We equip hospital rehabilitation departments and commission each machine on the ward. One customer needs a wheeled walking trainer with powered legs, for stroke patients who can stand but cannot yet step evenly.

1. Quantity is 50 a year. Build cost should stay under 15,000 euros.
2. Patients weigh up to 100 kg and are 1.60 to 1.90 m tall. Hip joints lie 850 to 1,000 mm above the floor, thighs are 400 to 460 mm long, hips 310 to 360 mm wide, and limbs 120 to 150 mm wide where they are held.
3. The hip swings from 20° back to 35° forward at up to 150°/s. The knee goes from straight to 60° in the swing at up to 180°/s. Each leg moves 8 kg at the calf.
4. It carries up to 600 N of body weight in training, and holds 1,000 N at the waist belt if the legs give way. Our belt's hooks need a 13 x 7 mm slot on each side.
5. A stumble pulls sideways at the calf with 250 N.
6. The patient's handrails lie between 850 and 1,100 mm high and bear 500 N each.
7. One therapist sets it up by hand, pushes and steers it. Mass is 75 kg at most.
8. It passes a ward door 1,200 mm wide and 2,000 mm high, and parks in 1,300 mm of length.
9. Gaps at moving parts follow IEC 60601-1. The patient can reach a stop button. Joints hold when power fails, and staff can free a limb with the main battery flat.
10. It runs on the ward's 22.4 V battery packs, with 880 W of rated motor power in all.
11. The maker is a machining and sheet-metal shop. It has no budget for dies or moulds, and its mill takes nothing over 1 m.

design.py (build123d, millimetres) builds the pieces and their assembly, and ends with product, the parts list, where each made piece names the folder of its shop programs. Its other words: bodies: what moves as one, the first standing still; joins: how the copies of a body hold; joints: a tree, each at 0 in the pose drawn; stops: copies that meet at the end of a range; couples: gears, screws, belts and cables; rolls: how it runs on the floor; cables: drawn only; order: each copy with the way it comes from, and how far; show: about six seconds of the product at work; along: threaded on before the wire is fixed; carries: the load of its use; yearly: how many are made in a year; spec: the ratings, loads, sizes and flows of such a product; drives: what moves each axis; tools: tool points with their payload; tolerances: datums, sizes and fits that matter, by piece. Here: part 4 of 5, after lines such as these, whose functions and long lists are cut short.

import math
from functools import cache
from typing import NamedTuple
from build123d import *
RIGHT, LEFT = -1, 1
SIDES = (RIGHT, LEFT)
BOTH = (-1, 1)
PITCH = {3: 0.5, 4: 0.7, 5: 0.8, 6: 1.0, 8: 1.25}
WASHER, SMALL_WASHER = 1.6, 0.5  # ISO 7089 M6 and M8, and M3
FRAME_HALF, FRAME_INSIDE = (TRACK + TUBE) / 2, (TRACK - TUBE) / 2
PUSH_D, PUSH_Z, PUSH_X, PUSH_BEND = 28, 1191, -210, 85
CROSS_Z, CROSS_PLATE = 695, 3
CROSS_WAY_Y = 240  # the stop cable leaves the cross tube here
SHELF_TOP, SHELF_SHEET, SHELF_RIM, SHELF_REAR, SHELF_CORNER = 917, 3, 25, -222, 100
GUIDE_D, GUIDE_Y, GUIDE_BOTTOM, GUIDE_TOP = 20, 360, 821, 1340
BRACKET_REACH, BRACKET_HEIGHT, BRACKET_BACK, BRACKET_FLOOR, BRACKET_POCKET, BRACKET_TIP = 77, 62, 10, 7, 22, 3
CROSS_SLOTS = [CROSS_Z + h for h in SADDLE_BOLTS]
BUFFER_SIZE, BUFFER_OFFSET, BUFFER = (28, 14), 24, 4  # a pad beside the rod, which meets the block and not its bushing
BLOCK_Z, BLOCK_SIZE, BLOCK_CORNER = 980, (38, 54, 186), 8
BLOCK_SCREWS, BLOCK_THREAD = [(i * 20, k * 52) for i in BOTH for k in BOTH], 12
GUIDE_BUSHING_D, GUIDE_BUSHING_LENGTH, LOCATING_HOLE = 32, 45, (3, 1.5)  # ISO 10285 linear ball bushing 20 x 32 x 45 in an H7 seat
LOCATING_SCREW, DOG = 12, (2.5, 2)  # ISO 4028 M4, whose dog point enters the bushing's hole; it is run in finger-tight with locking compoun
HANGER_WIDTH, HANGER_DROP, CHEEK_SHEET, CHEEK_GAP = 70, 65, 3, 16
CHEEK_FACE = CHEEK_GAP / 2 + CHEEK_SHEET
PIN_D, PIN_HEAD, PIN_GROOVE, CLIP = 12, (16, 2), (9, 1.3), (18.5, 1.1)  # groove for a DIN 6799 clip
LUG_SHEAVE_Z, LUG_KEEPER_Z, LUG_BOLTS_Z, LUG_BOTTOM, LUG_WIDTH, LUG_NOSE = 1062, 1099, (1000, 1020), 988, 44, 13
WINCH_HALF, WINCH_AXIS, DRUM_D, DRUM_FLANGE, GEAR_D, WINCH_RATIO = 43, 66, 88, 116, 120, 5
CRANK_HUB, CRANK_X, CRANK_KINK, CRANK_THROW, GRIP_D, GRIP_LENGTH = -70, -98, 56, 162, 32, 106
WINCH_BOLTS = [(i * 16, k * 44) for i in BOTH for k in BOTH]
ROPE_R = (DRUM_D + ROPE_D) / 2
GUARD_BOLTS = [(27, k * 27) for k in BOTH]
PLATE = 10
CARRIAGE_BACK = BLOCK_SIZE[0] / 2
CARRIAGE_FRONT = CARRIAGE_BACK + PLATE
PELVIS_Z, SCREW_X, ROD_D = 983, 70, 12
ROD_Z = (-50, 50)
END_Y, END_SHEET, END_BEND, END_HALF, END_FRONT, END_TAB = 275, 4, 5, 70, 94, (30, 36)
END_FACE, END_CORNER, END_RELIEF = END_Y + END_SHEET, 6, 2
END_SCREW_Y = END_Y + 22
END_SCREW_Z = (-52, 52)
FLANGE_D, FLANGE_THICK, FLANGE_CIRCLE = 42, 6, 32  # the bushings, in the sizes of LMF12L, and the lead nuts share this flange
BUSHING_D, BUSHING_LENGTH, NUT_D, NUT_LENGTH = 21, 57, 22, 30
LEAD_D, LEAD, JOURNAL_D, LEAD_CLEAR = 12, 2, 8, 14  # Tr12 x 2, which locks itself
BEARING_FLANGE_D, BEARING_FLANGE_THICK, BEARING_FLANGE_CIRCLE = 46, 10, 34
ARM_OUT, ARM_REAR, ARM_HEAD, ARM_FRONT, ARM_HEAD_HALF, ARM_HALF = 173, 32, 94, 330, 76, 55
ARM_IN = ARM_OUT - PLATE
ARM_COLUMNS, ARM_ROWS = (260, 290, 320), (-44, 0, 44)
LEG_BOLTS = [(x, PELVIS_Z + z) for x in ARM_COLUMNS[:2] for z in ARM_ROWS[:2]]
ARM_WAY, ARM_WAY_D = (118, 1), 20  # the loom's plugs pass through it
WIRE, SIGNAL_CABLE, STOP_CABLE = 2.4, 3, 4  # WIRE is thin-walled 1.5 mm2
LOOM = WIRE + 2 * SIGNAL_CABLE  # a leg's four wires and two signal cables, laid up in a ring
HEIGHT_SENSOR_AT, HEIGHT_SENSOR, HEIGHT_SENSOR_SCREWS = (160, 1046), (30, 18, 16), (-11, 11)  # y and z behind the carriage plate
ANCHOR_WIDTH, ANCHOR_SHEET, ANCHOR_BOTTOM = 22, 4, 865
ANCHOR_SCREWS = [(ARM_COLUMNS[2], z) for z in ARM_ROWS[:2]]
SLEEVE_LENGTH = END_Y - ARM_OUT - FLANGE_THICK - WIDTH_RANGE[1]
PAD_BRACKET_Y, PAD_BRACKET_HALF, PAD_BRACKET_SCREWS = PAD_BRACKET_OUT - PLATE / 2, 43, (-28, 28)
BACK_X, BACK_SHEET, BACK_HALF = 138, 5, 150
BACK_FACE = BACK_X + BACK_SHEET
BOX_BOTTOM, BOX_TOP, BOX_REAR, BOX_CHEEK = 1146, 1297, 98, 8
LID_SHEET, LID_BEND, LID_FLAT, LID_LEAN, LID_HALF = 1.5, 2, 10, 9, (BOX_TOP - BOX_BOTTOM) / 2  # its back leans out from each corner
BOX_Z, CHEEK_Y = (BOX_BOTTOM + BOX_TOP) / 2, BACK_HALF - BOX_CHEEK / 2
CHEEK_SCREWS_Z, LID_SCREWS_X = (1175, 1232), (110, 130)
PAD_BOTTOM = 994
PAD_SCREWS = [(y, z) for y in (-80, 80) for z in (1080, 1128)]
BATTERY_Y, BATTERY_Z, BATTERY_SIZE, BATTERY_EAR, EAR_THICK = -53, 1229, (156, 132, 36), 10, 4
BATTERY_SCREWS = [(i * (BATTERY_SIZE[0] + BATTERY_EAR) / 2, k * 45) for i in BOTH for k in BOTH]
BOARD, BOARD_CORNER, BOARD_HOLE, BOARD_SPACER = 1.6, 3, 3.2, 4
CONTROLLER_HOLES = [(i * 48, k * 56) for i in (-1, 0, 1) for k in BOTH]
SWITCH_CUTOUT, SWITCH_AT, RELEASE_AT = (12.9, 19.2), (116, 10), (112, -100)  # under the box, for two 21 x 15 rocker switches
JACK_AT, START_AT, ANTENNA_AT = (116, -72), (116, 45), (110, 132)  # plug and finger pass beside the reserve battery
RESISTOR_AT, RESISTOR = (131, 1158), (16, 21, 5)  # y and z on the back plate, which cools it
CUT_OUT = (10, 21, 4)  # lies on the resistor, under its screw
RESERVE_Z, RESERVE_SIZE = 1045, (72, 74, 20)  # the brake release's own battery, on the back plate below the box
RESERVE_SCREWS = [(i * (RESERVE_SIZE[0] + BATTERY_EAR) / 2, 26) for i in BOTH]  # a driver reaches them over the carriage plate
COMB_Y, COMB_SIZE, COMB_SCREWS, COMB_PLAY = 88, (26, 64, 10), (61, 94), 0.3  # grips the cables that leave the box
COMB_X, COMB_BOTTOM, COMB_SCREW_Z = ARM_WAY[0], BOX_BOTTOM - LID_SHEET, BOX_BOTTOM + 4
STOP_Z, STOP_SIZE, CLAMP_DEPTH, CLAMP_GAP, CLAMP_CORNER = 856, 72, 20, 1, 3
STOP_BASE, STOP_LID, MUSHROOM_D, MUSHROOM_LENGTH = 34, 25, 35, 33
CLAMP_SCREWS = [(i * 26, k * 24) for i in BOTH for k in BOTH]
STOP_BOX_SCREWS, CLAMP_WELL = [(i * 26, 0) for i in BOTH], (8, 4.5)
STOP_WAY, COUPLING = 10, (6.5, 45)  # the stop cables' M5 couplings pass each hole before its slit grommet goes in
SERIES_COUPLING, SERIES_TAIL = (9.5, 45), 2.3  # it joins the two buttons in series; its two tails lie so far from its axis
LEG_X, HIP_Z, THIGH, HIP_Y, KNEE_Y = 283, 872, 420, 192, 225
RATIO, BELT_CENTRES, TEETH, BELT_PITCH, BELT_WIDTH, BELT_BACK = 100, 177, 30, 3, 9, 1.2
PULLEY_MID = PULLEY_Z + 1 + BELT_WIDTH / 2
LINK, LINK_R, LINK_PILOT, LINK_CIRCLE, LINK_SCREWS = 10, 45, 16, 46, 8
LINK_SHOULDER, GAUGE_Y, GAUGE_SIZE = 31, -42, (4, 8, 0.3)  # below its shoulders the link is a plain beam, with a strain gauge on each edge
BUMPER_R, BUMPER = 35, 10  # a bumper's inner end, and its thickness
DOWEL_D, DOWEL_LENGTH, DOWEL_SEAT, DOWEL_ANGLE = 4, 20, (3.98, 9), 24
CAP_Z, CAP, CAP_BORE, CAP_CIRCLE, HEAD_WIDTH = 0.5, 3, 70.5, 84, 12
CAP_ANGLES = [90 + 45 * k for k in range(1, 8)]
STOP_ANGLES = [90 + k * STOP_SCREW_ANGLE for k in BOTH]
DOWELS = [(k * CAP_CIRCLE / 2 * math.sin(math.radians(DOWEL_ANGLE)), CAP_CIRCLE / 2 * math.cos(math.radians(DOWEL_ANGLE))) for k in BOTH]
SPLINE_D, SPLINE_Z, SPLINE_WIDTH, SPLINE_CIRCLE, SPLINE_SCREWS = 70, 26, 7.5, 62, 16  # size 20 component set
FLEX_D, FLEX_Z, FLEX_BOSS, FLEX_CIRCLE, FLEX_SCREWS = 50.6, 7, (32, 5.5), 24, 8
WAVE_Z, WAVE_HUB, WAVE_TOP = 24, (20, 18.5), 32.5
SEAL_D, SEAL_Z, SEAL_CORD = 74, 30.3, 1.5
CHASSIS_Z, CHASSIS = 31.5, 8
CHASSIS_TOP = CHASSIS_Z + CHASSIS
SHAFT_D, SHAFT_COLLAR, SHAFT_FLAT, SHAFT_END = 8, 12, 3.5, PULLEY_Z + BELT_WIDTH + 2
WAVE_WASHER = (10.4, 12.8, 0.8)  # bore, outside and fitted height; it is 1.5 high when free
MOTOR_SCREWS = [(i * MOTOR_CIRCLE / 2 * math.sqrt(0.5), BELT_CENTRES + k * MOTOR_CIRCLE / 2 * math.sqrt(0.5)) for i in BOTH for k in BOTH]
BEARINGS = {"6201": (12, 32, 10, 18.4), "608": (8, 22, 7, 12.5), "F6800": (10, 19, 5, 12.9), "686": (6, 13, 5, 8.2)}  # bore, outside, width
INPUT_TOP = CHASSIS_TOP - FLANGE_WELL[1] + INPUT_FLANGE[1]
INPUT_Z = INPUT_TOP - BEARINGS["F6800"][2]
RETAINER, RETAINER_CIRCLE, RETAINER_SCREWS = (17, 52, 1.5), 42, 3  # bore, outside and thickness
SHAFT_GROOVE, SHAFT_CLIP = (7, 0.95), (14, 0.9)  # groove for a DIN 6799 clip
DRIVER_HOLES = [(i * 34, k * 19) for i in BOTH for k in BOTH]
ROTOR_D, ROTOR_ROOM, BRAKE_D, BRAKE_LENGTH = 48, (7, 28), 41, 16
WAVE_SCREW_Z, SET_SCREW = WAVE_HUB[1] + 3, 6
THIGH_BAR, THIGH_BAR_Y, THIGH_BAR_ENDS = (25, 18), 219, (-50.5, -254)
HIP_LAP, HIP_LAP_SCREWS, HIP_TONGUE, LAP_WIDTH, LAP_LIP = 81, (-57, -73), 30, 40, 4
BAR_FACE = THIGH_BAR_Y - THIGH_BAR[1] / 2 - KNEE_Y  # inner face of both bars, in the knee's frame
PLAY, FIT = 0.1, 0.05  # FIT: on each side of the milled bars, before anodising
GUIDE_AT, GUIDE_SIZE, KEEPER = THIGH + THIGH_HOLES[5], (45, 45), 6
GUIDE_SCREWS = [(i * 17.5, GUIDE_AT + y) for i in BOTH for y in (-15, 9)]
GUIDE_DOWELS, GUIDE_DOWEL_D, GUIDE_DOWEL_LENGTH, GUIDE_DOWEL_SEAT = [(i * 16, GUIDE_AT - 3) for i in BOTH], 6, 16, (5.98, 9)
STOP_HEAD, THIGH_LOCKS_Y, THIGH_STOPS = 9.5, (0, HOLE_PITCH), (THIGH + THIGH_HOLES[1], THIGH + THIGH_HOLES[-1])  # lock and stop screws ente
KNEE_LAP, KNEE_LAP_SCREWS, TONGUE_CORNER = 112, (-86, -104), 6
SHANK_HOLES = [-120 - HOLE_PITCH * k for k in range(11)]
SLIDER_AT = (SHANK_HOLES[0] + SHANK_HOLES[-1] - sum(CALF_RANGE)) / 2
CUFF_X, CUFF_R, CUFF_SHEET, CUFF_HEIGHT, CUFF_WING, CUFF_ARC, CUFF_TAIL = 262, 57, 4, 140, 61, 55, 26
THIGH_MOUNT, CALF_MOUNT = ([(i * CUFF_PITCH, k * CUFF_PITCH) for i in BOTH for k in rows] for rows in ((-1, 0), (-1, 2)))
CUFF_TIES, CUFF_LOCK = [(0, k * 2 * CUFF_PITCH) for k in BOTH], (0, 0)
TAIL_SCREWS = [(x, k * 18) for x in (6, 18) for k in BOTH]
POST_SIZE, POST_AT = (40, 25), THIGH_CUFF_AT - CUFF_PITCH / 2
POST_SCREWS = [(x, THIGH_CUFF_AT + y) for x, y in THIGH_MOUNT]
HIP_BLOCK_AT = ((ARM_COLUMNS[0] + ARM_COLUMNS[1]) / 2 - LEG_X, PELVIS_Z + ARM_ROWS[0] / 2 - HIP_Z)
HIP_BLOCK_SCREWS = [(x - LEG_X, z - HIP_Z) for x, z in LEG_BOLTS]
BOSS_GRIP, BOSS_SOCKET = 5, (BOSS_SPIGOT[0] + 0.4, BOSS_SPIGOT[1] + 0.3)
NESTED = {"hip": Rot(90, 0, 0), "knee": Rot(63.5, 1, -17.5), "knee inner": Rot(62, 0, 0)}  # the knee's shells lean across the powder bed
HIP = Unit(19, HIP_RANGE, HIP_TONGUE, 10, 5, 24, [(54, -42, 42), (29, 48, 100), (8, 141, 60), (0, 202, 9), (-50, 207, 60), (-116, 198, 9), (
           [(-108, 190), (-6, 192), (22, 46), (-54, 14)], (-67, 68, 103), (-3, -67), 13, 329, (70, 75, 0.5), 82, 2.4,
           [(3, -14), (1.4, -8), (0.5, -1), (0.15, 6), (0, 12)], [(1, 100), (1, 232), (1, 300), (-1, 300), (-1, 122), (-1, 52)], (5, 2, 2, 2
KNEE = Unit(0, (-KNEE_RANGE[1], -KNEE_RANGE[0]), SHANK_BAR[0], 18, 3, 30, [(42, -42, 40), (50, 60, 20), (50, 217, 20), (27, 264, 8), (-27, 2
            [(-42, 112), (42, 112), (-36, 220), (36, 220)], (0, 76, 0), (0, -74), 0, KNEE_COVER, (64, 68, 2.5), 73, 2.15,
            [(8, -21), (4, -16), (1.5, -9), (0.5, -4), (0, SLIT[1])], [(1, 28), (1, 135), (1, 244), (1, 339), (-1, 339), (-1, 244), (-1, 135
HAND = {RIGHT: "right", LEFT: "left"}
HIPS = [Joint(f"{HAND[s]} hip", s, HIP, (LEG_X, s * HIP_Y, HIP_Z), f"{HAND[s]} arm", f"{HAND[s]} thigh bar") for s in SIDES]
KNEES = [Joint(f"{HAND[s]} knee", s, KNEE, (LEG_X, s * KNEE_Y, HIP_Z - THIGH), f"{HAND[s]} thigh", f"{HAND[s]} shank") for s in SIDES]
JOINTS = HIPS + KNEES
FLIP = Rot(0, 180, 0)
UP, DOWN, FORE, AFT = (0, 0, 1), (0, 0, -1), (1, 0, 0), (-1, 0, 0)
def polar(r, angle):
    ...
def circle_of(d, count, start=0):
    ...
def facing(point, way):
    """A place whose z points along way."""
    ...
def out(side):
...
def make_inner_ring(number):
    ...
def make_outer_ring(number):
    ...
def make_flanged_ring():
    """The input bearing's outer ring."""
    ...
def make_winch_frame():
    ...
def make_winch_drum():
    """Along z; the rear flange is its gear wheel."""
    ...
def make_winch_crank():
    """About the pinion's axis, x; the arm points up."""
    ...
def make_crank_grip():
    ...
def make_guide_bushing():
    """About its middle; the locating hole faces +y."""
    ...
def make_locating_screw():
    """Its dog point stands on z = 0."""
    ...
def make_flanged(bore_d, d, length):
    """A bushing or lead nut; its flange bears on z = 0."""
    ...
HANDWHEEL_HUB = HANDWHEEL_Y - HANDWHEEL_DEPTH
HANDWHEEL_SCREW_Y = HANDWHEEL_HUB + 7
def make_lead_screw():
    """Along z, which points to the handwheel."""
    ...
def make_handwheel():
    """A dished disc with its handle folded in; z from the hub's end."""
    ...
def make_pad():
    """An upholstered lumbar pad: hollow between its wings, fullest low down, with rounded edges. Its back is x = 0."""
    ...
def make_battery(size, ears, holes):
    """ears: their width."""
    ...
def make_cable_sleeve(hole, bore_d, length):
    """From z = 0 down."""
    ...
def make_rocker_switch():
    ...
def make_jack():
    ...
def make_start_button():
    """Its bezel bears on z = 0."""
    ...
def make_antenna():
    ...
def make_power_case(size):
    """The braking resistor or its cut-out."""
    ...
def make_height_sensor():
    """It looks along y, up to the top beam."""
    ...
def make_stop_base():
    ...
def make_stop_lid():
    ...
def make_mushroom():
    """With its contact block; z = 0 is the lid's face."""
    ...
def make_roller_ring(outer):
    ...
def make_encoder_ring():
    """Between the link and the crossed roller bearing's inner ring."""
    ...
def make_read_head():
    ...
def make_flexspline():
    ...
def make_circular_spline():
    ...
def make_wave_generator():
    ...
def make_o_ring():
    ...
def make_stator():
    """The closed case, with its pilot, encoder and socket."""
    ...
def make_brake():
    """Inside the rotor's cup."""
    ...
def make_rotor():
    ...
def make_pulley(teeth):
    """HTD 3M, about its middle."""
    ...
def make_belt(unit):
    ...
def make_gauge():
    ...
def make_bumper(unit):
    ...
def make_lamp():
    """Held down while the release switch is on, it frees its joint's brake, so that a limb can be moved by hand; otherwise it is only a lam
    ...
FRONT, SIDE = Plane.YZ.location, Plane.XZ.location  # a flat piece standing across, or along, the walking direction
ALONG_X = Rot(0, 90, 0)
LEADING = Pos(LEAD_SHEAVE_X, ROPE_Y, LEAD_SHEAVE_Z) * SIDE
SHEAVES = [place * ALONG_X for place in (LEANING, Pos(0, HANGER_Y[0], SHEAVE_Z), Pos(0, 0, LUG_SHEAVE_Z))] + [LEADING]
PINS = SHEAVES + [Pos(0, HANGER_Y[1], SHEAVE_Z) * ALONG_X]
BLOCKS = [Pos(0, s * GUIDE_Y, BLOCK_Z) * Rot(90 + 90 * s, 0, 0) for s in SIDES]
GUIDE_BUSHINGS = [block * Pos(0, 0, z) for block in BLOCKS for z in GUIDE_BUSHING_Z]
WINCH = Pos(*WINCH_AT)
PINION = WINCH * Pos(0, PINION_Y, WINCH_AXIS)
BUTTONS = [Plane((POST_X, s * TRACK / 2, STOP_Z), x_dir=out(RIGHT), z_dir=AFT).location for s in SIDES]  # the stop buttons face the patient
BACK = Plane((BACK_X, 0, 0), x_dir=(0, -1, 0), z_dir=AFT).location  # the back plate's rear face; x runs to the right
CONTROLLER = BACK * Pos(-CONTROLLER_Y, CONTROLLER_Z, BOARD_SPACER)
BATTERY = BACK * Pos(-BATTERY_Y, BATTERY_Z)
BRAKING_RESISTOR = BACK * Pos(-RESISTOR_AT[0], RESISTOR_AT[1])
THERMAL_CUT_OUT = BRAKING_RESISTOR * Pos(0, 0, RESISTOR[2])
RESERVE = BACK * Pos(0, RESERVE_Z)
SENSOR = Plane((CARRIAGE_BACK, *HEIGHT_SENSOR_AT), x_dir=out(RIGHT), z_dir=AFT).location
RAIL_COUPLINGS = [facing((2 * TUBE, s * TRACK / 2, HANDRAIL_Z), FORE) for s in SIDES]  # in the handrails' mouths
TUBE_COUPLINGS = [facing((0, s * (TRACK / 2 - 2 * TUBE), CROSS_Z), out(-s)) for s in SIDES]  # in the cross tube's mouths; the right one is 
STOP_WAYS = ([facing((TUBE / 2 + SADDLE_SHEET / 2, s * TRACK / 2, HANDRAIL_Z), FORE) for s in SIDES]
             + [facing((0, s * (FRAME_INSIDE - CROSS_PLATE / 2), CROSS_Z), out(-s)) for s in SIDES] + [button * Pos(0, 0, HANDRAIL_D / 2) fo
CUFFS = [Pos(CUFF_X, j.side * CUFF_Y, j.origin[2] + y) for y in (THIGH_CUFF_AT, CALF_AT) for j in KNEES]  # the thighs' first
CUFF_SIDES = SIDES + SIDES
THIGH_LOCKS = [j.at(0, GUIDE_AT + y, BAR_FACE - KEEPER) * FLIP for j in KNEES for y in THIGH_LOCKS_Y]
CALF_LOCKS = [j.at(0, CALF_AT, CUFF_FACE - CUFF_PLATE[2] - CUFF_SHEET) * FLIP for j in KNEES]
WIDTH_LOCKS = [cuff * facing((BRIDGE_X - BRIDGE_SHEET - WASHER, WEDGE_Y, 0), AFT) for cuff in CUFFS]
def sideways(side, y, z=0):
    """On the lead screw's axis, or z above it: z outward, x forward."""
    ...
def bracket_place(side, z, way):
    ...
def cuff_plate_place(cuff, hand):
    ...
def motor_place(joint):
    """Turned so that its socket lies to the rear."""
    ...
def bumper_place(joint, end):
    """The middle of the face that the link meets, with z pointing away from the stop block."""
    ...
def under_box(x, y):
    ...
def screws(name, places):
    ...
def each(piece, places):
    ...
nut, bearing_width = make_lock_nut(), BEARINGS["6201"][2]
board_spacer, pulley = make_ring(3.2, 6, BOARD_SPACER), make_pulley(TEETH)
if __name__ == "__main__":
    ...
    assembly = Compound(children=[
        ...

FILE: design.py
        *each(nut, [facing((0, s * (FRAME_INSIDE - CROSS_PLATE), z), out(-s)) for s in SIDES for z in CROSS_SLOTS]),  # Cross nut
        *each(make_cable_sleeve(STOP_WAY, STOP_CABLE + 1, 4), STOP_WAYS),  # Cable sleeve
        Pos(0, CROSS_WAY_Y, CROSS_Z + PUSH_D / 2) * make_cable_sleeve(STOP_WAY, STOP_CABLE, 4),  # Cable grip-1
        *each(make_pin(*COUPLING), RAIL_COUPLINGS + TUBE_COUPLINGS[1:]),  # Cable coupling
        TUBE_COUPLINGS[0] * make_pin(*SERIES_COUPLING),  # Series coupling-1
        *each(make_stop_clamp(), BUTTONS),  # Stop clamp
        *each(make_clamp_cap(), [b * FLIP for b in BUTTONS]),  # Clamp cap
        *each(make_stop_base(), [b * Pos(0, 0, CLAMP_DEPTH) for b in BUTTONS]),  # Stop box
        *each(make_stop_lid(), [b * Pos(0, 0, CLAMP_DEPTH + STOP_BASE) for b in BUTTONS]),  # Stop lid
        *each(make_mushroom(), [b * Pos(0, 0, CLAMP_DEPTH + STOP_BASE + STOP_LID) for b in BUTTONS]),  # Stop button
        *screws("Clamp screw", [b * FLIP * Pos(x, y, CLAMP_DEPTH - CLAMP_WELL[1]) for b in BUTTONS for x, y in CLAMP_SCREWS]),  # Clamp screw
        *screws("Stop box screw", [b * Pos(x, y, CLAMP_GAP / 2 + CLAMP_WELL[1]) * FLIP for b in BUTTONS for x, y in STOP_BOX_SCREWS]),  # Stop box screw
        # Lift
        WINCH * make_winch_frame(),  # Winch frame-1
        WINCH * Pos(0, 0, WINCH_AXIS) * ALONG_X * make_winch_drum(),  # Winch drum-1
        PINION * make_winch_crank(),  # Winch crank-1
        PINION * facing((CRANK_X - 5, 0, CRANK_THROW), AFT) * make_crank_grip(),  # Crank grip-1
        *screws("Winch screw", [WINCH * facing((x, y, -SHELF_SHEET), DOWN) for x, y in WINCH_BOLTS]),  # Winch screw
        *each(make_sheave(), SHEAVES),  # Sheave
        *each(make_outer_ring("6201"), [p * Pos(0, 0, -bearing_width / 2) for p in SHEAVES]),  # Sheave bearing outer ring
        *each(make_inner_ring("6201"), [p * Pos(0, 0, -bearing_width / 2) for p in SHEAVES]),  # Sheave bearing inner ring
        *each(make_sheave_spacer(), [p * turn * Pos(0, 0, bearing_width / 2) for p in SHEAVES for turn in (Rot(0, 0, 0), FLIP)]),  # Sheave spacer
        PINS[-1] * make_thimble(),  # Thimble-1
        *each(make_sheave_pin(), [p * FLIP * Pos(0, 0, CHEEK_FACE) for p in PINS]),  # Sheave pin
        *each(make_clip(PIN_GROOVE, CLIP), [p * Pos(0, 0, CHEEK_FACE + 2 * PLAY) for p in PINS]),  # Pin clip
        LEADING * make_lead_guard(),  # Lead guard-1
        *screws("Guard bolt", [LEADING * Pos(x, y, CHEEK_FACE) for x, y in GUARD_BOLTS]),  # Guard bolt
        *each(nut, [LEADING * Pos(x, y, -CHEEK_FACE) * FLIP for x, y in GUARD_BOLTS]),  # Guard nut
        *each(make_rod_bracket(), [bracket_place(s, z, way) for z, way in ((GUIDE_BOTTOM, DOWN), (GUIDE_TOP, UP)) for s in SIDES]),  # Rod bracket
        *each(make_guide_rod(), [Pos(0, s * GUIDE_Y, (GUIDE_BOTTOM + GUIDE_TOP) / 2) for s in SIDES]),  # Guide rod
        *screws("Guide rod screw", [facing((0, s * GUIDE_Y, z), way) for z, way in ((GUIDE_BOTTOM - BRACKET_FLOOR, DOWN), (GUIDE_TOP + BRACKET_FLOOR, UP)) for s in SIDES]),  # Guide rod screw
        *each(make_buffer(), [Pos(0, s * (GUIDE_Y + BUFFER_OFFSET), z) for z in (GUIDE_BOTTOM, GUIDE_TOP - BUFFER) for s in SIDES]),  # Buffer
        # Carriage
        Pos(CARRIAGE_BACK, 0, 0) * FRONT * make_carriage_plate(),  # Carriage plate-1
        *each(make_bushing_block(), BLOCKS),  # Bushing block
        *each(make_guide_bushing(), GUIDE_BUSHINGS),  # Guide bushing
        *each(make_locating_screw(), [bushing * facing((0, GUIDE_BUSHING_D / 2 - LOCATING_HOLE[1], 0), out(1)) for bushing in GUIDE_BUSHINGS]),  # Locating screw
        *screws("Block screw", [facing((CARRIAGE_FRONT, s * GUIDE_Y + y, BLOCK_Z + z), FORE) for s in SIDES for y, z in BLOCK_SCREWS]),  # Block screw
        *each(make_lug_cheek(), [Pos(x, 0, 0) * FRONT for x in (CHEEK_GAP / 2, -CHEEK_FACE)]),  # Lug cheek
        *each(make_short_spacer(), [facing((CHEEK_FACE, 0, z), FORE) for z in LUG_BOLTS_Z]),  # Short spacer
        *each(make_long_spacer(), [facing((-CHEEK_GAP / 2, 0, z), FORE) for z in (*LUG_BOLTS_Z, LUG_KEEPER_Z)]),  # Long spacer
        *screws("Lug bolt", [facing((-CHEEK_FACE, 0, z), AFT) for z in LUG_BOLTS_Z]),  # Lug bolt
        facing((CHEEK_FACE, 0, LUG_KEEPER_Z), FORE) * make_screw("Rope keeper bolt"),  # Rope keeper bolt-1
        facing((-CHEEK_FACE, 0, LUG_KEEPER_Z), AFT) * nut,  # Rope keeper nut-1
        SENSOR * make_height_sensor(),  # Height sensor-1
        *screws("Sensor screw", [SENSOR * Pos(x, 0, HEIGHT_SENSOR[2]) for x in HEIGHT_SENSOR_SCREWS]),  # Sensor screw
        *each(make_pad_bracket(), [Pos(0, s * PAD_BRACKET_Y + PLATE / 2, PELVIS_Z) * SIDE for s in SIDES]),  # Pad bracket
        *screws("Pad bracket screw", [facing((CARRIAGE_BACK, s * PAD_BRACKET_Y, PELVIS_Z + z), AFT) for s in SIDES for z in ROD_Z]),  # Pad bracket screw
        *each(make_end_plate(), [sideways(s, END_Y) for s in SIDES]),  # End plate
        *screws("End plate screw", [facing((CARRIAGE_FRONT + END_SHEET, s * END_SCREW_Y, PELVIS_Z + z), FORE) for s in SIDES for z in END_SCREW_Z]),  # End plate screw
        *each(make_width_rod(), [sideways(RIGHT, 0, z) for z in ROD_Z]),  # Width rod
        *screws("Width rod screw", [sideways(s, END_FACE, z) for s in SIDES for z in ROD_Z]),  # Width rod screw
        *each(make_stop_sleeve(), [sideways(s, END_Y - SLEEVE_LENGTH, z) for s in SIDES for z in ROD_Z]),  # Stop sleeve
        *each(make_bearing_flange(), [sideways(s, END_FACE) for s in SIDES]),  # Bearing flange
        *screws("Bearing flange screw", [sideways(s, END_FACE + BEARING_FLANGE_THICK) * Pos(p) for s in SIDES for p in circle_of(BEARING_FLANGE_CIRCLE, 4, 45)]),  # Bearing flange screw
        *each(make_outer_ring("608"), [sideways(s, END_FACE) for s in SIDES]),  # Screw bearing outer ring
        *each(make_inner_ring("608"), [sideways(s, END_FACE) for s in SIDES]),  # Screw bearing inner ring
        sideways(RIGHT, 0) * make_lead_screw(),  # Lead screw-1
        sideways(RIGHT, HANDWHEEL_HUB) * make_handwheel(),  # Handwheel-1
        sideways(RIGHT, HANDWHEEL_SCREW_Y) * facing((JOURNAL_D / 2 - 0.5 + SET_SCREW, 0, 0), FORE) * make_screw("Handwheel screw"),  # Handwheel screw-1

        *each(make_pelvic_arm(), [Pos(0, s * (ARM_OUT - PLATE / 2) + PLATE / 2, PELVIS_Z) * SIDE for s in SIDES]),  # Pelvic arm
        *each(make_flanged(ROD_D + 0.04, BUSHING_D, BUSHING_LENGTH), [sideways(s, ARM_OUT, z) for s in SIDES for z in ROD_Z]),  # Width bushing
        sideways(RIGHT, ARM_OUT) * make_flanged(LEAD_D, NUT_D, NUT_LENGTH),  # Right-hand nut-1
        sideways(LEFT, ARM_OUT) * make_flanged(LEAD_D, NUT_D, NUT_LENGTH),  # Left-hand nut-1
        *screws("Flange screw", [sideways(s, ARM_OUT + FLANGE_THICK - 4.1, z) * Pos(p) for s in SIDES for z in (*ROD_Z, 0) for p in circle_of(FLANGE_CIRCLE, 4, 45)]),  # Flange screw
        *each(make_cable_sleeve(ARM_WAY_D, LOOM, PLATE), [facing((ARM_WAY[0], s * ARM_OUT, PELVIS_Z + ARM_WAY[1]), out(s)) for s in SIDES]),  # Arm sleeve
        *each(make_belt_anchor(), [Pos(ARM_COLUMNS[2], s * (ARM_IN - ANCHOR_SHEET / 2) + ANCHOR_SHEET / 2, PELVIS_Z) * SIDE for s in SIDES]),  # Belt anchor
        *screws("Anchor screw", [facing((x, s * (ARM_IN - ANCHOR_SHEET), PELVIS_Z + z), out(-s)) for s in SIDES for x, z in ANCHOR_SCREWS]),  # Anchor screw
        *screws("Leg screw", [facing((x, s * ARM_IN, z), out(-s)) for s in SIDES for x, z in LEG_BOLTS]),  # Leg screw
        # Back box and pad
        Pos(BACK_X, 0, 0) * FRONT * make_back_plate(),  # Back plate-1
        *screws("Back plate screw", [facing((BACK_FACE, s * PAD_BRACKET_Y, PELVIS_Z + z), FORE) for s in SIDES for z in PAD_BRACKET_SCREWS]),  # Back plate screw
        *each(make_box_cheek(), [Pos(0, s * CHEEK_Y + BOX_CHEEK / 2, BOX_Z) * SIDE for s in SIDES]),  # Box cheek
        *screws("Cheek screw", [facing((BACK_FACE, s * CHEEK_Y, z), FORE) for s in SIDES for z in CHEEK_SCREWS_Z]),  # Cheek screw
        Pos(0, 0, BOX_Z) * SIDE * make_box_lid(),  # Box lid-1
        *screws("Lid screw", [facing((x, s * CHEEK_Y, BOX_Z + k * (LID_HALF + LID_SHEET)), (0, 0, k)) for k in BOTH for s in SIDES for x in LID_SCREWS_X]),  # Lid screw
        Pos(BACK_FACE, 0, PAD_BOTTOM) * make_pad(),  # Back pad-1
        *screws("Pad screw", [BACK * Pos(y, z) for y, z in PAD_SCREWS]),  # Pad screw
        BATTERY * make_battery(BATTERY_SIZE, 104, BATTERY_SCREWS),  # Battery-1
        *screws("Battery screw", [BATTERY * Pos(x, y, EAR_THICK) for x, y in BATTERY_SCREWS]),  # Battery screw
        CONTROLLER * make_controller_board(),  # Controller board-1
        BRAKING_RESISTOR * make_power_case(RESISTOR),  # Braking resistor-1
        THERMAL_CUT_OUT * make_power_case(CUT_OUT),  # Thermal fuse-1
        THERMAL_CUT_OUT * Pos(0, 0, CUT_OUT[2]) * make_ring(3.2, 7, SMALL_WASHER),  # Resistor washer-1
        THERMAL_CUT_OUT * Pos(0, 0, CUT_OUT[2] + SMALL_WASHER) * make_screw("Resistor screw"),  # Resistor screw-1
        under_box(*SWITCH_AT) * make_rocker_switch(),  # Main switch-1
        under_box(*RELEASE_AT) * make_rocker_switch(),  # Release switch-1
        RESERVE * make_battery(RESERVE_SIZE, 64, RESERVE_SCREWS),  # Reserve battery-1
        *screws("Reserve screw", [RESERVE * Pos(x, y, EAR_THICK) for x, y in RESERVE_SCREWS]),  # Reserve screw
        under_box(*JACK_AT) * make_jack(),  # Charging socket-1
        under_box(*START_AT) * make_start_button(),  # Start button-1
        under_box(*ANTENNA_AT) * make_antenna(),  # Antenna-1
        Pos(BACK_X, COMB_Y, COMB_BOTTOM) * make_cable_comb(),  # Cable comb-1
        *screws("Comb screw", [facing((BACK_X - COMB_SIZE[0], y, COMB_SCREW_Z), AFT) for y in COMB_SCREWS]),  # Comb screw
        Pos(*JACK_AT, BOX_BOTTOM) * make_nut(8, 13, 4),  # Socket nut-1
        # The four drives
        *each(make_gear_housing(), [j.drive() for j in JOINTS]),  # Gear housing
        *each(make_output_hub(), [j.at() for j in JOINTS]),  # Output hub
        *each(make_roller_ring(True), [j.at() for j in JOINTS]),  # Crossed roller outer ring
        *each(make_roller_ring(False), [j.at() for j in JOINTS]),  # Crossed roller inner ring
        *each(make_bearing_cap(), [j.drive() for j in JOINTS]),  # Bearing cap
        *screws("Cap screw", [j.drive(*polar(CAP_CIRCLE / 2, a), CAP_Z) * FLIP for j in JOINTS for a in CAP_ANGLES]),  # Cap screw
        *each(make_encoder_ring(), [j.at() for j in JOINTS]),  # Encoder ring
        *each(make_read_head(), [j.drive() for j in JOINTS]),  # Encoder head
        *each(make_hip_stop_block(), [j.drive() for j in HIPS]),  # Stop block
        *each(make_knee_stop_block(), [j.drive() for j in KNEES]),  # Knee stop block
        *screws("Stop block screw", [j.drive(*polar(CAP_CIRCLE / 2, a), CAP_Z - LINK) * FLIP for j in JOINTS for a in STOP_ANGLES]),  # Stop block screw
        *each(make_pin(DOWEL_D, DOWEL_LENGTH), [j.drive(*p, CAP_Z - LINK) for j in JOINTS for p in DOWELS]),  # Stop dowel
        *each(make_bumper(HIP), [bumper_place(j, end) for j in HIPS for end in BOTH]),  # Stop bumper
        *each(make_bumper(KNEE), [bumper_place(j, end) for j in KNEES for end in BOTH]),  # Knee bumper
        *each(make_flexspline(), [j.at() for j in JOINTS]),  # Flexspline
        *screws("Flexspline screw", [j.at(*p, FLEX_Z + FLEX_BOSS[1]) for j in JOINTS for p in circle_of(FLEX_CIRCLE, FLEX_SCREWS)]),  # Flexspline screw
        *each(make_circular_spline(), [j.drive() for j in JOINTS]),  # Circular spline
        *screws("Spline screw", [j.drive(*p, CHASSIS_TOP) for j in JOINTS for p in circle_of(SPLINE_CIRCLE, SPLINE_SCREWS)]),  # Spline screw
        *each(make_wave_generator(), [j.drive() for j in JOINTS]),  # Wave generator
        *each(make_o_ring(), [j.at(z=(SEAL_Z + CHASSIS_Z) / 2) for j in JOINTS]),  # O-ring
        *each(make_input_shaft(), [j.drive() for j in JOINTS]),  # Input shaft
        *each(make_ring(*WAVE_WASHER), [j.at(z=FLEX_Z - BEARINGS["686"][2] - WAVE_WASHER[2]) for j in JOINTS]),  # Wave washer
        *each(make_outer_ring("686"), [j.at(z=FLEX_Z - BEARINGS["686"][2]) for j in JOINTS]),  # Hub bearing outer ring
        *each(make_inner_ring("686"), [j.at(z=FLEX_Z - BEARINGS["686"][2]) for j in JOINTS]),  # Hub bearing inner ring
        *each(make_flanged_ring(), [j.at(z=INPUT_Z) for j in JOINTS]),  # Input bearing outer ring
        *each(make_inner_ring("F6800"), [j.at(z=INPUT_Z) for j in JOINTS]),  # Input bearing inner ring
        *each(make_clip(SHAFT_GROOVE, SHAFT_CLIP), [j.drive(z=z) for j in JOINTS for z in (WAVE_HUB[1] - SHAFT_CLIP[1], INPUT_TOP)]),  # Shaft clip
        *each(make_bearing_retainer(), [j.drive(z=INPUT_TOP) for j in JOINTS]),  # Bearing retainer
        *screws("Retainer screw", [j.drive(*p, INPUT_TOP + RETAINER[2]) for j in JOINTS for p in circle_of(RETAINER_CIRCLE, RETAINER_SCREWS, 90)]),  # Retainer screw
        *each(make_stator(), [motor_place(j) for j in JOINTS]),  # Motor stator
        *each(make_rotor(), [j.drive(0, BELT_CENTRES) for j in JOINTS]),  # Motor rotor
        *each(make_brake(), [j.drive(0, BELT_CENTRES, ROTOR_ROOM[0]) for j in JOINTS]),  # Motor brake
        *screws("Motor screw", [j.drive(*p, CHASSIS_TOP) for j in JOINTS for p in MOTOR_SCREWS]),  # Motor screw
        *each(pulley, [j.drive(z=PULLEY_MID) for j in JOINTS] + [j.drive(0, BELT_CENTRES, PULLEY_MID) for j in KNEES]),  # Pulley
        *each(make_pulley(HIP.teeth), [j.drive(0, BELT_CENTRES, PULLEY_MID) for j in HIPS]),  # Small pulley
        *screws("Set screw", [j.drive(SHAFT_FLAT + SET_SCREW, y, z) * ALONG_X for j in JOINTS for y, z in ((0, WAVE_SCREW_Z), (0, PULLEY_MID), (BELT_CENTRES, PULLEY_MID))]),  # Set screw
        *each(make_belt(HIP), [j.drive(z=PULLEY_MID) for j in HIPS]),  # Hip belt
        *each(make_belt(KNEE), [j.drive(z=PULLEY_MID) for j in KNEES]),  # Knee belt
        *each(make_driver_board(), [j.driver() for j in JOINTS]),  # Driver board
        *each(board_spacer, [j.driver() * Pos(x, y, -BOARD_SPACER) for j in JOINTS for x, y in DRIVER_HOLES] + [CONTROLLER * Pos(x, y, -BOARD_SPACER) for x, y in CONTROLLER_HOLES]),  # Board spacer
        *screws("Board screw", [j.driver() * Pos(x, y, BOARD) for j in JOINTS for x, y in DRIVER_HOLES] + [CONTROLLER * Pos(x, y, BOARD) for x, y in CONTROLLER_HOLES]),  # Board screw
        *screws("Link screw", [j.at(*p, -LINK) * FLIP for j in JOINTS for p in circle_of(LINK_CIRCLE, LINK_SCREWS)]),  # Link screw
        *each(make_gauge(), [j.at(0, GAUGE_Y, -LINK / 2) * Rot(0, 90 * s, 0) * Pos(0, 0, j.unit.tongue / 2) for j in JOINTS for s in BOTH]),  # Strain gauge
        # Hips
        HIPS[0].at() * make_right_hip_chassis(),  # Right hip chassis-1
        HIPS[1].at() * make_left_hip_chassis(),  # Left hip chassis-1
        HIPS[0].at() * make_right_hip_link(),  # Right hip link-1
        HIPS[1].at() * make_left_hip_link(),  # Left hip link-1
        *each(make_hip_block(), [j.at(*HIP_BLOCK_AT) for j in HIPS]),  # Hip block
        *screws("Hip block screw", [j.at(*p, CHASSIS_TOP) for j in HIPS for p in HIP_BLOCK_SCREWS]),  # Hip block screw
        *each(make_thigh_spacer(), [j.at() for j in HIPS]),  # Thigh spacer
        *each(make_thigh_bar(), [Pos(LEG_X, s * THIGH_BAR_Y, HIP_Z) * SIDE for s in SIDES]),  # Thigh bar
        *screws("Hip lap screw", [j.at(0, y, -LINK) * FLIP for j in HIPS for y in HIP_LAP_SCREWS]),  # Hip lap screw
        # Knees and shanks
        *each(make_knee_chassis(), [j.at() for j in KNEES]),  # Knee chassis
        KNEES[0].at() * make_right_knee_link(),  # Right knee link-1
        KNEES[1].at() * make_left_knee_link(),  # Left knee link-1
        *each(make_thigh_guide(), [j.at(0, GUIDE_AT) for j in KNEES]),  # Thigh guide
        *each(make_pin(GUIDE_DOWEL_D, GUIDE_DOWEL_LENGTH), [j.at(*p, CHASSIS_Z - GUIDE_DOWEL_SEAT[1]) for j in KNEES for p in GUIDE_DOWELS]),  # Guide dowel
        *each(make_keeper(), [j.at(0, GUIDE_AT, BAR_FACE - KEEPER) for j in KNEES]),  # Keeper
        *screws("Keeper screw", [j.at(*p, BAR_FACE - KEEPER) * FLIP for j in KNEES for p in GUIDE_SCREWS]),  # Keeper screw
        *each(make_cuff_post(), [j.at(0, POST_AT) for j in KNEES]),  # Cuff post
        *screws("Chassis screw", [j.at(*p, CHASSIS_TOP) for j in KNEES for p in GUIDE_SCREWS + POST_SCREWS]),  # Chassis screw
        *each(make_shank_bar(), [j.at() for j in KNEES]),  # Shank bar
        *screws("Knee lap screw", [j.at(0, y, BAR_FACE) * FLIP for j in KNEES for y in KNEE_LAP_SCREWS]),  # Knee lap screw
        *screws("Bar stop screw", [j.at(0, y, BAR_FACE) * FLIP for j in KNEES for y in (*THIGH_STOPS, SHANK_HOLES[-1], SHANK_HOLES[0])]),  # Bar stop screw
        *screws("Thigh lock screw", THIGH_LOCKS),  # Thigh lock screw
        *screws("Calf lock screw", CALF_LOCKS),  # Calf lock screw
        *each(make_cuff_slider(), [j.at(0, SLIDER_AT) for j in KNEES]),  # Cuff slider
        # Cuffs
        *each(make_right_cuff_shell(), CUFFS),  # Right cuff shell
        *each(make_left_cuff_shell(), CUFFS),  # Left cuff shell
        *each(make_cuff_bridge(), CUFFS),  # Cuff bridge
        *each(make_cuff_wedge(), CUFFS),  # Cuff wedge
        *screws("Tail screw", [c * cuff_tail(hand) * Pos(x, y, -CUFF_SHEET) * FLIP for c in CUFFS for hand in SIDES for x, y in TAIL_SCREWS]),  # Tail screw
        *screws("Cuff width screw", WIDTH_LOCKS),  # Cuff width screw
        *each(make_ring(8.4, 16, WASHER), [lock * Pos(0, 0, -WASHER) for lock in WIDTH_LOCKS]),  # Cuff washer
        *each(make_cuff_plate(), [cuff_plate_place(c, hand) for c in CUFFS for hand in SIDES]),  # Cuff plate
        *screws("Shell screw", [cuff_plate_place(c, hand) * Pos(x, y, -CUFF_SHEET) * FLIP for c in CUFFS for hand in SIDES for x, y in CUFF_TIES]),  # Shell screw
        *screws("Cuff screw", [cuff_plate_place(c, CUFF_SIDES[k]) * Pos(x, y, -CUFF_SHEET) * FLIP for k, c in enumerate(CUFFS) for x, y in (THIGH_MOUNT, CALF_MOUNT)[k // 2]]),  # Cuff screw
        # Covers
        HIPS[0].at() * NESTED["hip"].inverse() * make_right_hip_cover(),  # Right hip cover-1
        HIPS[1].at() * NESTED["hip"].inverse() * make_left_hip_cover(),  # Left hip cover-1
        HIPS[0].at() * NESTED["hip"].inverse() * make_right_hip_inner_cover(),  # Right hip inner cover-1
        HIPS[1].at() * NESTED["hip"].inverse() * make_left_hip_inner_cover(),  # Left hip inner cover-1
        HIPS[0].at() * NESTED["hip"].inverse() * make_right_hip_motor_cover(),  # Right hip motor cover-1
        HIPS[1].at() * NESTED["hip"].inverse() * make_left_hip_motor_cover(),  # Left hip motor cover-1
        KNEES[0].at() * NESTED["knee"].inverse() * make_right_knee_cover(),  # Right knee cover-1
        KNEES[1].at() * NESTED["knee"].inverse() * make_left_knee_cover(),  # Left knee cover-1
        KNEES[0].at() * NESTED["knee inner"].inverse() * make_right_knee_inner_cover(),  # Right knee inner cover-1
        KNEES[1].at() * NESTED["knee inner"].inverse() * make_left_knee_inner_cover(),  # Left knee inner cover-1
        *screws("Post screw", [j.at(*p, CHASSIS_Z) * FLIP for j in JOINTS for p in j.unit.posts]),  # Post screw
        *screws("Rim screw", [j.at(*p, j.unit.inner[-1][1] - BOSS_GRIP) * FLIP for j in JOINTS for p in cover_bosses(j.unit)]),  # Rim screw
        *each(make_lamp(), [j.at(*j.unit.lamp) for j in JOINTS]),  # Status lamp
    ])

# ================================================================ The product

STAINLESS, ALUMINIUM, SHEET_ALUMINIUM, ALLOY_STEEL = "stainless steel 304", "aluminium 6061-T6", "aluminium 5052-H32", "alloy steel 42CrMo4"
COVER_GREY, CUFF_WHITE = "#868686 paint", "#ececec paint"
MADE = [  # material, finish, pieces
    (STAINLESS, "stainless steel", "Base rail, Caster plate, Saddle, Upright, Top beam, Top tube, Hanger, Long hanger, Short hanger, Fairlead, Handrail, Push bar, Cross tube, Cross plate, "
                                   "Shelf, Shelf rim, Shelf inner rim, Beam web, Lead arm, Lead cheek, Lug cheek, Belt anchor, Bearing cap, Bearing retainer"),
    (STAINLESS, COVER_GREY, "Keeper"),
    ("stainless steel 303", "stainless steel", "Sheave pin, Sheave spacer, Long spacer, Short spacer, Crush sleeve, Upright sleeve"),
    (SHEET_ALUMINIUM, "aluminium", "Fascia, Rear fascia, End plate, Back plate, Box lid"),
    (SHEET_ALUMINIUM, CUFF_WHITE, "Right cuff shell, Left cuff shell, Cuff plate, Cuff bridge"),
    (ALUMINIUM, CUFF_WHITE, "Cuff wedge"),
    (ALUMINIUM, "aluminium", "Carriage plate, Pad bracket, Bearing flange, Stop sleeve, Pelvic arm, Box cheek, Right hip chassis, Left hip chassis, Knee chassis, Hip block, Cuff post, "
                             "Thigh spacer, Thigh bar, Thigh guide, Shank bar, Cuff slider, Rod bracket"),
    (ALUMINIUM, "dark grey anodised aluminium", "Stop clamp, Clamp cap, Sheave"),
    ("aluminium 7075-T6", "aluminium", "Gear housing"),
    (ALLOY_STEEL, "blackened steel", "Output hub, Input shaft, Stop block, Knee stop block"),
    (ALLOY_STEEL, "nickel", "Right hip link, Left hip link, Right knee link, Left knee link"),
    ("hardened shaft steel", "chrome", "Guide rod, Width rod"),
    ("acetal (POM)", "black plastic", "Thimble"),
    ("rubber NBR", "#9a9a9a rubber", "Buffer"),
    (ALUMINIUM, "aluminium", "Bushing block"),
    ("PA12", "white plastic", "Cable comb, Lead guard"),
    ("PA12", COVER_GREY, "Right hip cover, Left hip cover, Right hip inner cover, Left hip inner cover, Right hip motor cover, Left hip motor cover, "
                         "Right knee cover, Left knee cover, Right knee inner cover, Left knee inner cover"),
    ("FR4", "green plastic", "Driver board, Controller board"),
]


def bought(name, finish, material, grams, threads=()):
    return {"bought": name, "finish": finish, "material": material, "grams": grams, **({"threads": list(threads)} if threads else {})}


def thread(d, start, way, depth, male=False, pitch=None):
    return {"male": male, "d": d, "pitch": pitch or PITCH[d], "from": list(start), "to": list(Vector(start) + Vector(way) * depth)}


def bought_pulley(teeth, grams):
    root = pulley_d(teeth) / 2 - 1.5
    return bought(f"timing pulley HTD 3M, {teeth} teeth, for a 9 mm belt, bore 8", "aluminium", "aluminium", grams, [thread(4, (root, 0, 0), AFT, root - SHAFT_D / 2)])


SWIVEL_CASTER, RIGID_CASTER = "swivel caster 50 mm with total brake, 60 kg", "rigid caster 50 mm, 80 kg"
WINCH_UNIT = "hand winch 250 kg with load brake and 5:1 spur reducer"
STOP_UNIT = "emergency stop station 72 x 72, mushroom head, 2 NC contacts 24 V 6 A"
MOTOR = "closed flat brushless motor 90 mm 22 V 220 W 3500 rpm 0.6 Nm, inner rotor, with Hall sensors, encoder and spring-applied brake 0.6 Nm"
REDUCER = "strain wave reducer component set size 20, 100:1, 52 Nm rated, 107 Nm repeated peak, 191 Nm momentary"
CROSSED_ROLLER = "sealed crossed roller bearing RA6008UU 60 x 76 x 8"
INPUT_BEARING = "sealed flanged ball bearing F6800-2RS 10 x 19 x 5, 840 N static"
PIECES = {name: {"folder": name.lower().replace(" ", "_"), "material": material, "finish": finish} for material, finish, names in MADE for name in names.split(", ")}
PIECES |= {name: {"bought": f"{standard} {'' if standard == 'TAPPING' else 'M'}{d}x{length}", "finish": "zinc steel"} for name, (standard, d, length) in SCREWS.items()}
PIECES |= {f"{use} nut": {"bought": "ISO7040 M6"} for use in ("Caster", "Fascia", "Frame", "Cross", "Rope keeper", "Guard")}
PIECES |= {f"{use} bearing {part} ring": {"bought": f"BEARING {number}"} for use, number in (("Sheave", 6201), ("Screw", 608), ("Hub", 686)) for part in ("outer", "inner")}
PIECES |= {
    "Washer": {"bought": "ISO7089 M6"},
    "Stop dowel": bought(f"through-hardened dowel pin ISO 8734 type A, {DOWEL_D} m6 x {DOWEL_LENGTH}, 550 to 650 HV", "steel", "hardened steel", 2),
    "Guide dowel": {"bought": f"ISO2338 {GUIDE_DOWEL_D}x{GUIDE_DOWEL_LENGTH}"},
    "Cuff washer": {"bought": "ISO7089 M8"},
    "Resistor washer": {"bought": "ISO7089 M3"},
    "Pin clip": {"bought": "DIN6799 9"},
    "Shaft clip": {"bought": f"DIN6799 {SHAFT_GROOVE[0]}"},
    "O-ring": {"bought": f"ORING {SPLINE_D}x{SEAL_CORD}"},
    "Main switch": {"bought": "SWITCH rocker"},
    "Release switch": {"bought": "SWITCH rocker"},
    "Charging socket": {"bought": "JACK 5.5x2.1"},
    "Socket nut": {"bought": "ISO4035 M8x1"},
    "Swivel plate": bought(SWIVEL_CASTER, "zinc steel", "steel", 150),
    "Swivel fork": bought(SWIVEL_CASTER, "black paint", "steel", 150),
    "Rear wheel": bought(SWIVEL_CASTER, "black rubber", "polyurethane", 50),
    "Rigid fork": bought(RIGID_CASTER, "zinc steel", "steel", 190),
    "Front wheel": bought(RIGID_CASTER, "#333333 rubber", "polyurethane", 80),
    "Winch frame": bought(WINCH_UNIT, "#3a3a3a paint", "steel", 1300, [thread(8, (x, y, 0), UP, 17) for x, y in WINCH_BOLTS]),
    "Winch drum": bought(WINCH_UNIT, "#2c2c2c paint", "steel", 1200),
    "Winch crank": bought(WINCH_UNIT, "zinc steel", "steel", 430),
    "Crank grip": bought(WINCH_UNIT, "black plastic", "PP", 70),
    "Stop box": bought(STOP_UNIT, "#303030 plastic", "PC", 70, [thread(4, (x, y, 0), UP, 13) for x, y in STOP_BOX_SCREWS]),
    "Stop lid": bought(STOP_UNIT, "#e09a30 plastic", "PC", 50),
    "Stop button": bought(STOP_UNIT, "#d03a3a plastic", "PC", 60),
    "Guide bushing": bought("sealed self-aligning high-load linear ball bushing 20 x 32 x 45 (Thomson Super Smart SSEM20WW), 4,000 N dynamic, 4,400 N load limit", "steel", "steel", 70),
    "Locating screw": bought(f"dog point set screw ISO 4028 M4 x {LOCATING_SCREW}", "zinc steel", "steel", 1, [thread(4, (0, 0, LOCATING_SCREW), DOWN, LOCATING_SCREW - DOG[1], True)]),

    "Width bushing": bought("flanged plain bushing of self-lubricating bronze, in the sizes of LMF12L", "nickel", "bronze", 145),
    "Lead screw": bought("lead screw Tr12x2, right and left hand, with 8 mm journals", "steel", "stainless steel", 420, [thread(LEAD_D, (0, 0, s * 100), (0, 0, s), END_FACE - 100, True, LEAD) for s in BOTH]),
    "Right-hand nut": bought("flanged lead screw nut Tr12x2, right hand", "nickel", "bronze", 110, [thread(LEAD_D, (0, 0, FLANGE_THICK), DOWN, NUT_LENGTH, False, LEAD)]),
    "Left-hand nut": bought("flanged lead screw nut Tr12x2, left hand", "nickel", "bronze", 110, [thread(LEAD_D, (0, 0, FLANGE_THICK), DOWN, NUT_LENGTH, False, LEAD)]),
    "Handwheel": bought("disc handwheel 76 mm with folding handle, bore 8", "#2a2a2a plastic", "PA6-GF30", 110, [thread(4, (12, 0, HANDWHEEL_SCREW_Y - HANDWHEEL_HUB), AFT, 8)]),
    "Back pad": bought("upholstered lumbar pad 300 x 300, foam on board with four M6 T-nuts", "#1a1a1a fabric", "upholstery", 850, [thread(6, (0, y, z - PAD_BOTTOM), FORE, 14) for y, z in PAD_SCREWS]),
    "Battery": bought("LiFePO4 battery pack 22.4 V 7.2 Ah 50 A, 80 A for 10 s, with protection board and thermistor", "#2050a0 plastic", "battery", 1500),
    "Braking resistor": bought("thick-film power resistor TO-247, 6.8 ohm, for 100 W pulses", "black plastic", "ceramic", 4),
    "Thermal fuse": bought("one-shot thermal fuse 84 C, 10 A, in a screw-down case", "white plastic", "ceramic", 3),
    "Reserve battery": bought("primary lithium battery pack 24 V 1.4 Ah 1.5 A in a flanged case, with PTC protection and lead", "#2a2a2a plastic", "battery", 170),  # eight CR123A cells
    "Start button": bought("snap-in push button 12 mm, 1 NO contact 30 V 1 A", "#2e8b57 plastic", "PC", 5),
    "Antenna": bought("snap-in stub antenna 2.4 GHz with U.FL lead", "black plastic", "ABS", 4),
    "Height sensor": bought("laser distance sensor 600 mm, 3.3 V, I2C", "black plastic", "ABS", 10),
    "Cable coupling": bought("M5 plug and socket, 4 poles 60 V 1 A", "black plastic", "PA6", 4),
    "Series coupling": bought("M5 plug and socket, 4 poles 60 V 1 A, with two 4-core tails wired in series", "black plastic", "PA6", 6),
    "Cable sleeve": bought("slit rubber cable grommet for a 10 mm hole, bore 5", "black rubber", "rubber EPDM", 0.3),
    "Cable grip": bought("slit rubber strain relief grommet for a 10 mm hole and a 4 mm cable", "black rubber", "rubber EPDM", 0.3),
    "Arm sleeve": bought("slit rubber strain relief grommet for a 20 mm hole and an 8.5 mm cable", "black rubber", "rubber EPDM", 3),
    "Stop bumper": bought(f"polyurethane rubber bumper pad {HIP.bumper} x {LINK} x {BUMPER}, 95 Shore A", "#c8a030 rubber", "polyurethane rubber", 1.2),
    "Knee bumper": bought(f"polyurethane rubber bumper pad {KNEE.bumper} x {LINK} x {BUMPER}, 95 Shore A", "#c8a030 rubber", "polyurethane rubber", 2.2),
    "Wave washer": bought("wave spring washer 10.4 x 12.8 x 0.15, 1.5 high when free, for a 13 mm bearing seat", "steel", "spring steel", 0.1),
    "Board spacer": bought("nylon spacer 6 x 3.2 x 4", "white plastic", "PA6", 0.1),
    "Motor stator": bought(MOTOR, "aluminium", "steel", 485, [thread(4, (x, y - BELT_CENTRES, CHASSIS_Z), DOWN, 6) for x, y in MOTOR_SCREWS]),
    "Motor rotor": bought(MOTOR, "blackened steel", "steel", 95),
    "Motor brake": bought(MOTOR, "steel", "steel", 120),
    "Flexspline": bought(REDUCER, "steel", "steel", 45),
    "Circular spline": bought(REDUCER, "steel", "steel", 105),
    "Wave generator": bought(REDUCER, "steel", "steel", 120, [thread(4, (WAVE_HUB[0] / 2, 0, WAVE_SCREW_Z), AFT, 6)]),
    "Crossed roller outer ring": bought(CROSSED_ROLLER, "steel", "steel", 55),
    "Crossed roller inner ring": bought(CROSSED_ROLLER, "steel", "steel", 40),
    "Input bearing outer ring": bought(INPUT_BEARING, "steel", "steel", 4),
    "Input bearing inner ring": bought(INPUT_BEARING, "steel", "steel", 2),
    "Encoder ring": bought("magnetic ring for an absolute encoder, bore 60", "blackened steel", "steel", 12),
    "Encoder head": bought("absolute encoder read head 17 bit, 5 V, SSI at 3.3 V logic", "black plastic", "FR4", 2),
    "Pulley": bought_pulley(TEETH, 17),
    "Small pulley": bought_pulley(HIP.teeth, 10),
    "Hip belt": bought("timing belt HTD 435-3M-9", "black rubber", "rubber", 10),
    "Knee belt": bought("timing belt HTD 444-3M-9", "black rubber", "rubber", 10),
    "Strain gauge": bought("strain gauge, half bridge 350 ohm", "#c08030 plastic", "polyimide", 0.02),
    "Status lamp": bought("flat push button 16 mm, 1 NO contact, lit by a white LED 5 V 20 mA", "#f4f4f4 plastic", "PC", 4),
}


def nth(piece, k, count=1):
    """The copies of a piece in the k-th place (from 0), where each place has count of them."""
    return [f"{piece}-{k * count + i + 1}" for i in range(count)]


def every(piece, count):
    return nth(piece, 0, count)


def one_each(pieces, k):
    return [f"{piece}-{k + 1}" for piece in pieces.split(", ")]


def own(joint, piece):
    """The handed piece of a joint, such as Right hip link-1."""
    return f"{joint.name.capitalize()} {piece}-1"


def chassis_of(k):
    return own(JOINTS[k], "chassis") if k < 2 else f"Knee chassis-{k - 1}"


def stop_of(k):
    """The stop block, then its two bumpers."""
    return nth("Stop block", k) + nth("Stop bumper", k, 2) if k < 2 else nth("Knee stop block", k - 2) + nth("Knee bumper", k - 2, 2)


def belt_of(k):
    return f"{'Hip' if k < 2 else 'Knee'} belt-{k % 2 + 1}"


def pulleys_of(k):
    """The motor's, then the reducer's."""
    return [f"Small pulley-{k + 1}" if k < 2 else f"Pulley-{k + 3}", f"Pulley-{k + 1}"]


def inner_covers(joint):
    return [own(joint, "inner cover")] + [own(joint, "motor cover")] * (joint.unit is HIP)


def rim_screws(k):
    before = sum(len(j.unit.bosses) for j in JOINTS[:k])
    return every("Rim screw", before + len(JOINTS[k].unit.bosses))[before:]


def cuff_half(k, hand):
    """The shell, its bridge or wedge, its plate, and the screws of these two."""
    n = 2 * k + SIDES.index(hand)
    return one_each("Right cuff shell, Cuff bridge" if hand == RIGHT else "Left cuff shell, Cuff wedge", k) + nth("Cuff plate", n) + nth("Tail screw", n, 4) + nth("Shell screw", n, 2)


# ---- What moves as one
BODIES = {"frame": []}
for k, side in enumerate(SIDES):
    hand = HAND[side]
    BODIES[f"{hand} swivel"] = nth("Swivel fork", k)
    BODIES[f"{hand} rear wheel"] = nth("Rear wheel", k)
    BODIES[f"{hand} front wheel"] = nth("Front wheel", k)
    BODIES[f"{hand} arm"] = (one_each("Pelvic arm, Arm sleeve, Belt anchor, Hip block", k) + [f"{hand.capitalize()}-hand nut-1"] + nth("Width bushing", k, 2) + nth("Flange screw", k, 12)
                             + nth("Anchor screw", k, 2) + nth("Leg screw", k, 4) + nth("Hip block screw", k, 4))
    BODIES[f"{hand} thigh bar"] = one_each("Thigh bar, Thigh spacer", k) + nth("Hip lap screw", k, 2) + nth("Bar stop screw", 2 * k, 2)
    BODIES[f"{hand} thigh"] = one_each("Thigh guide, Keeper, Cuff post", k) + nth("Guide dowel", k, 2) + nth("Keeper screw", k, 4) + nth("Chassis screw", k, 8)
    BODIES[f"{hand} shank"] = nth("Shank bar", k) + nth("Knee lap screw", k, 2) + nth("Bar stop screw", 2 * k + 1, 2)
    BODIES[f"{hand} calf cuff"] = nth("Cuff slider", k)
    BODIES[f"{hand} lower thigh lock"] = nth("Thigh lock screw", 2 * k)
    BODIES[f"{hand} upper thigh lock"] = nth("Thigh lock screw", 2 * k + 1)
    BODIES[f"{hand} calf lock"] = nth("Calf lock screw", k)
LIMBS = [(f"{HAND[s]} {limb}", f"{HAND[s]} {body}") for limb, body in (("thigh", "thigh"), ("calf", "calf cuff")) for s in SIDES]  # what each cuff holds, and what carries it
for k, (limb, body) in enumerate(LIMBS):
    BODIES[body] += cuff_half(k, CUFF_SIDES[k]) + nth("Cuff screw", k, 4)
    BODIES[f"{limb} inner shell"] = cuff_half(k, -CUFF_SIDES[k])
    BODIES[f"{limb} width lock"] = one_each("Cuff width screw, Cuff washer", k)
for k, j in enumerate(JOINTS):
    BODIES[j.fixed] += (one_each("Gear housing, Crossed roller outer ring, Bearing cap, Encoder head, Circular spline, O-ring, Input bearing outer ring, Bearing retainer, Motor stator, Motor brake, Driver board, Status lamp", k)
                        + [chassis_of(k), belt_of(k), own(j, "cover"), *inner_covers(j)] + nth("Cap screw", k, 7) + nth("Stop block screw", k, 2) + nth("Stop dowel", k, 2) + nth("Spline screw", k, SPLINE_SCREWS)
                        + stop_of(k) + nth("Retainer screw", k, RETAINER_SCREWS) + nth("Motor screw", k, 4) + nth("Board spacer", k, 4) + nth("Board screw", k, 4) + nth("Post screw", k, 4) + rim_screws(k))
    BODIES[j.moved] += (one_each("Output hub, Crossed roller inner ring, Encoder ring, Flexspline, Hub bearing outer ring, Wave washer", k)
                        + [own(j, "link")] + nth("Strain gauge", k, 2) + nth("Flexspline screw", k, FLEX_SCREWS) + nth("Link screw", k, LINK_SCREWS))
    BODIES[f"{j.name} input"] = one_each("Input shaft, Wave generator, Hub bearing inner ring, Input bearing inner ring", k) + pulleys_of(k)[1:] + nth("Set screw", k, 3)[:2] + nth("Shaft clip", k, 2)
    BODIES[f"{j.name} rotor"] = nth("Motor rotor", k) + pulleys_of(k)[:1] + nth("Set screw", k, 3)[2:]
BODIES |= {f"sheave {k + 1}": one_each("Sheave, Sheave bearing outer ring", k) for k in range(len(SHEAVES))}
BODIES["drum"] = ["Winch drum-1"]
BODIES["crank"] = ["Winch crank-1", "Crank grip-1"]
BODIES["lead screw"] = one_each("Lead screw, Handwheel, Handwheel screw", 0) + every("Screw bearing inner ring", 2)
CONTROLLER_SPACERS, CONTROLLER_SCREWS = (every(piece, len(JOINTS * 4 + CONTROLLER_HOLES))[-len(CONTROLLER_HOLES):] for piece in ("Board spacer", "Board screw"))
BODIES["carriage"] = (one_each("Carriage plate, Rope keeper bolt, Rope keeper nut, Back plate, Box lid, Back pad, Battery, Controller board, Main switch, Charging socket, Socket nut, Cable comb", 0)
                      + one_each("Sheave bearing inner ring, Sheave pin, Pin clip", 2) + nth("Sheave spacer", 2, 2) + every("Long spacer", 3) + CONTROLLER_SPACERS + CONTROLLER_SCREWS
                      + one_each("Braking resistor, Resistor washer, Resistor screw, Thermal fuse, Release switch, Reserve battery, Start button, Antenna, Height sensor", 0) + every("Sensor screw", 2) + every("Reserve screw", 2)
                      + [c for p in "Bushing block, Lug cheek, Short spacer, Lug bolt, Pad bracket, End plate, Width rod, Bearing flange, Screw bearing outer ring, Box cheek, Comb screw".split(", ") for c in every(p, 2)]
                      + [c for p in "Guide bushing, Locating screw, Pad bracket screw, End plate screw, Width rod screw, Stop sleeve, Back plate screw, Cheek screw, Pad screw, Battery screw".split(", ") for c in every(p, 4)]
                      + [c for p in "Block screw, Bearing flange screw, Lid screw".split(", ") for c in every(p, 8)])

# ---- Joins. The frame's welds are TIG fillets; glue on a round seat is retaining compound.
LEANING_HANGERS = ["Long hanger-1", "Short hanger-1"]
WELDS = [("Top beam-1", c) for c in every("Upright", 2) + every("Beam web", 2) + every("Hanger", 4) + LEANING_HANGERS + ["Top tube-1"]] + [("Fairlead-1", c) for c in LEANING_HANGERS]
WELDS += [("Shelf-1", "Shelf rim-1"), ("Shelf-1", "Shelf inner rim-1")] + [("Lead arm-1", c) for c in ["Upright-1", *every("Lead cheek", 2)]]
for k, side in enumerate(SIDES):
    handrail = f"Handrail-{k + 1}"
    WELDS += [(f"Base rail-{k + 1}", f"Caster plate-{k + n}") for n in (1, 3)] + [(f"Upright-{k + 1}", f"Saddle-{k + 1}"), (handrail, f"Saddle-{k + 3}"), (handrail, f"Saddle-{k + 5}")]
    WELDS += [(c, f"Saddle-{k + 7}") for c in ("Shelf-1", "Shelf rim-1", "Shelf inner rim-1")] + [("Push bar-1", f"Saddle-{k + 9}"), ("Cross tube-1", f"Cross plate-{k + 1}")]
JOINS = [[*pair, "weld"] for pair in WELDS]
JOINS += [[*one_each("Sheave, Sheave bearing outer ring", k), "press"] for k in range(len(SHEAVES))]
JOINS += [[*one_each("Bearing flange, Screw bearing outer ring", k), "press"] for k in range(2)] + [["Lead screw-1", c, "press"] for c in every("Screw bearing inner ring", 2)]
JOINS += [[f"Stop sleeve-{k + 1}", f"Width rod-{k % 2 + 1}", "glue"] for k in range(4)]
JOINS += [[*one_each("Buffer, Rod bracket", k), "glue"] for k in range(4)]
JOINS += [[f"Cable sleeve-{k + 1}", c, "press"] for k, c in enumerate(every("Upright", 2) * 2 + every("Handrail", 2))] + [["Cable grip-1", "Cross tube-1", "press"]]
JOINS += [[*one_each("Arm sleeve, Pelvic arm", k), "press"] for k in range(2)]
JOINS += [[c, f"Handrail-{k + 1}", "clamp"] for k in range(2) for c in one_each("Stop clamp, Clamp cap", k)] + [[c, "Box lid-1", "snap"] for c in one_each("Main switch, Release switch, Start button, Antenna", 0)]
JOINS += [[c, f"Thigh guide-{k + 1}", "press"] for k in range(2) for c in nth("Guide dowel", k, 2)]
for k, j in enumerate(JOINTS):
    JOINS += [[*one_each(pair, k), "press"] for pair in ("Input shaft, Input bearing inner ring", "Input shaft, Hub bearing inner ring")]
    JOINS += [[*one_each(pair, k), "glue"] for pair in ("Output hub, Crossed roller inner ring", "Output hub, Encoder ring")]
    JOINS += [[c, f"Gear housing-{k + 1}", "press"] for c in nth("Stop dowel", k, 2)]
    JOINS += [[*one_each("Encoder head, Gear housing", k), "glue"], [f"Status lamp-{k + 1}", own(j, "cover"), "glue"]]
    JOINS += [[c, own(j, "link"), "glue"] for c in nth("Strain gauge", k, 2)] + [[c, stop_of(k)[0], "glue"] for c in stop_of(k)[1:]]

# ---- Axes
LIFT_PER_DEGREE = math.radians(ROPE_R) / 2  # of the drum, through the 2:1 tackle
SHOW_CRANK = 720
SLACKEN, UNSCREW = 180, 40 * 360  # a cuff's width screw, and a lock screw that is taken right out
MOTOR_TORQUE, MOTOR_RPM, EFFICIENCY, REDUCER_TORQUE, PEAK_TORQUE = 0.6, 3500, 0.73, 52, 80
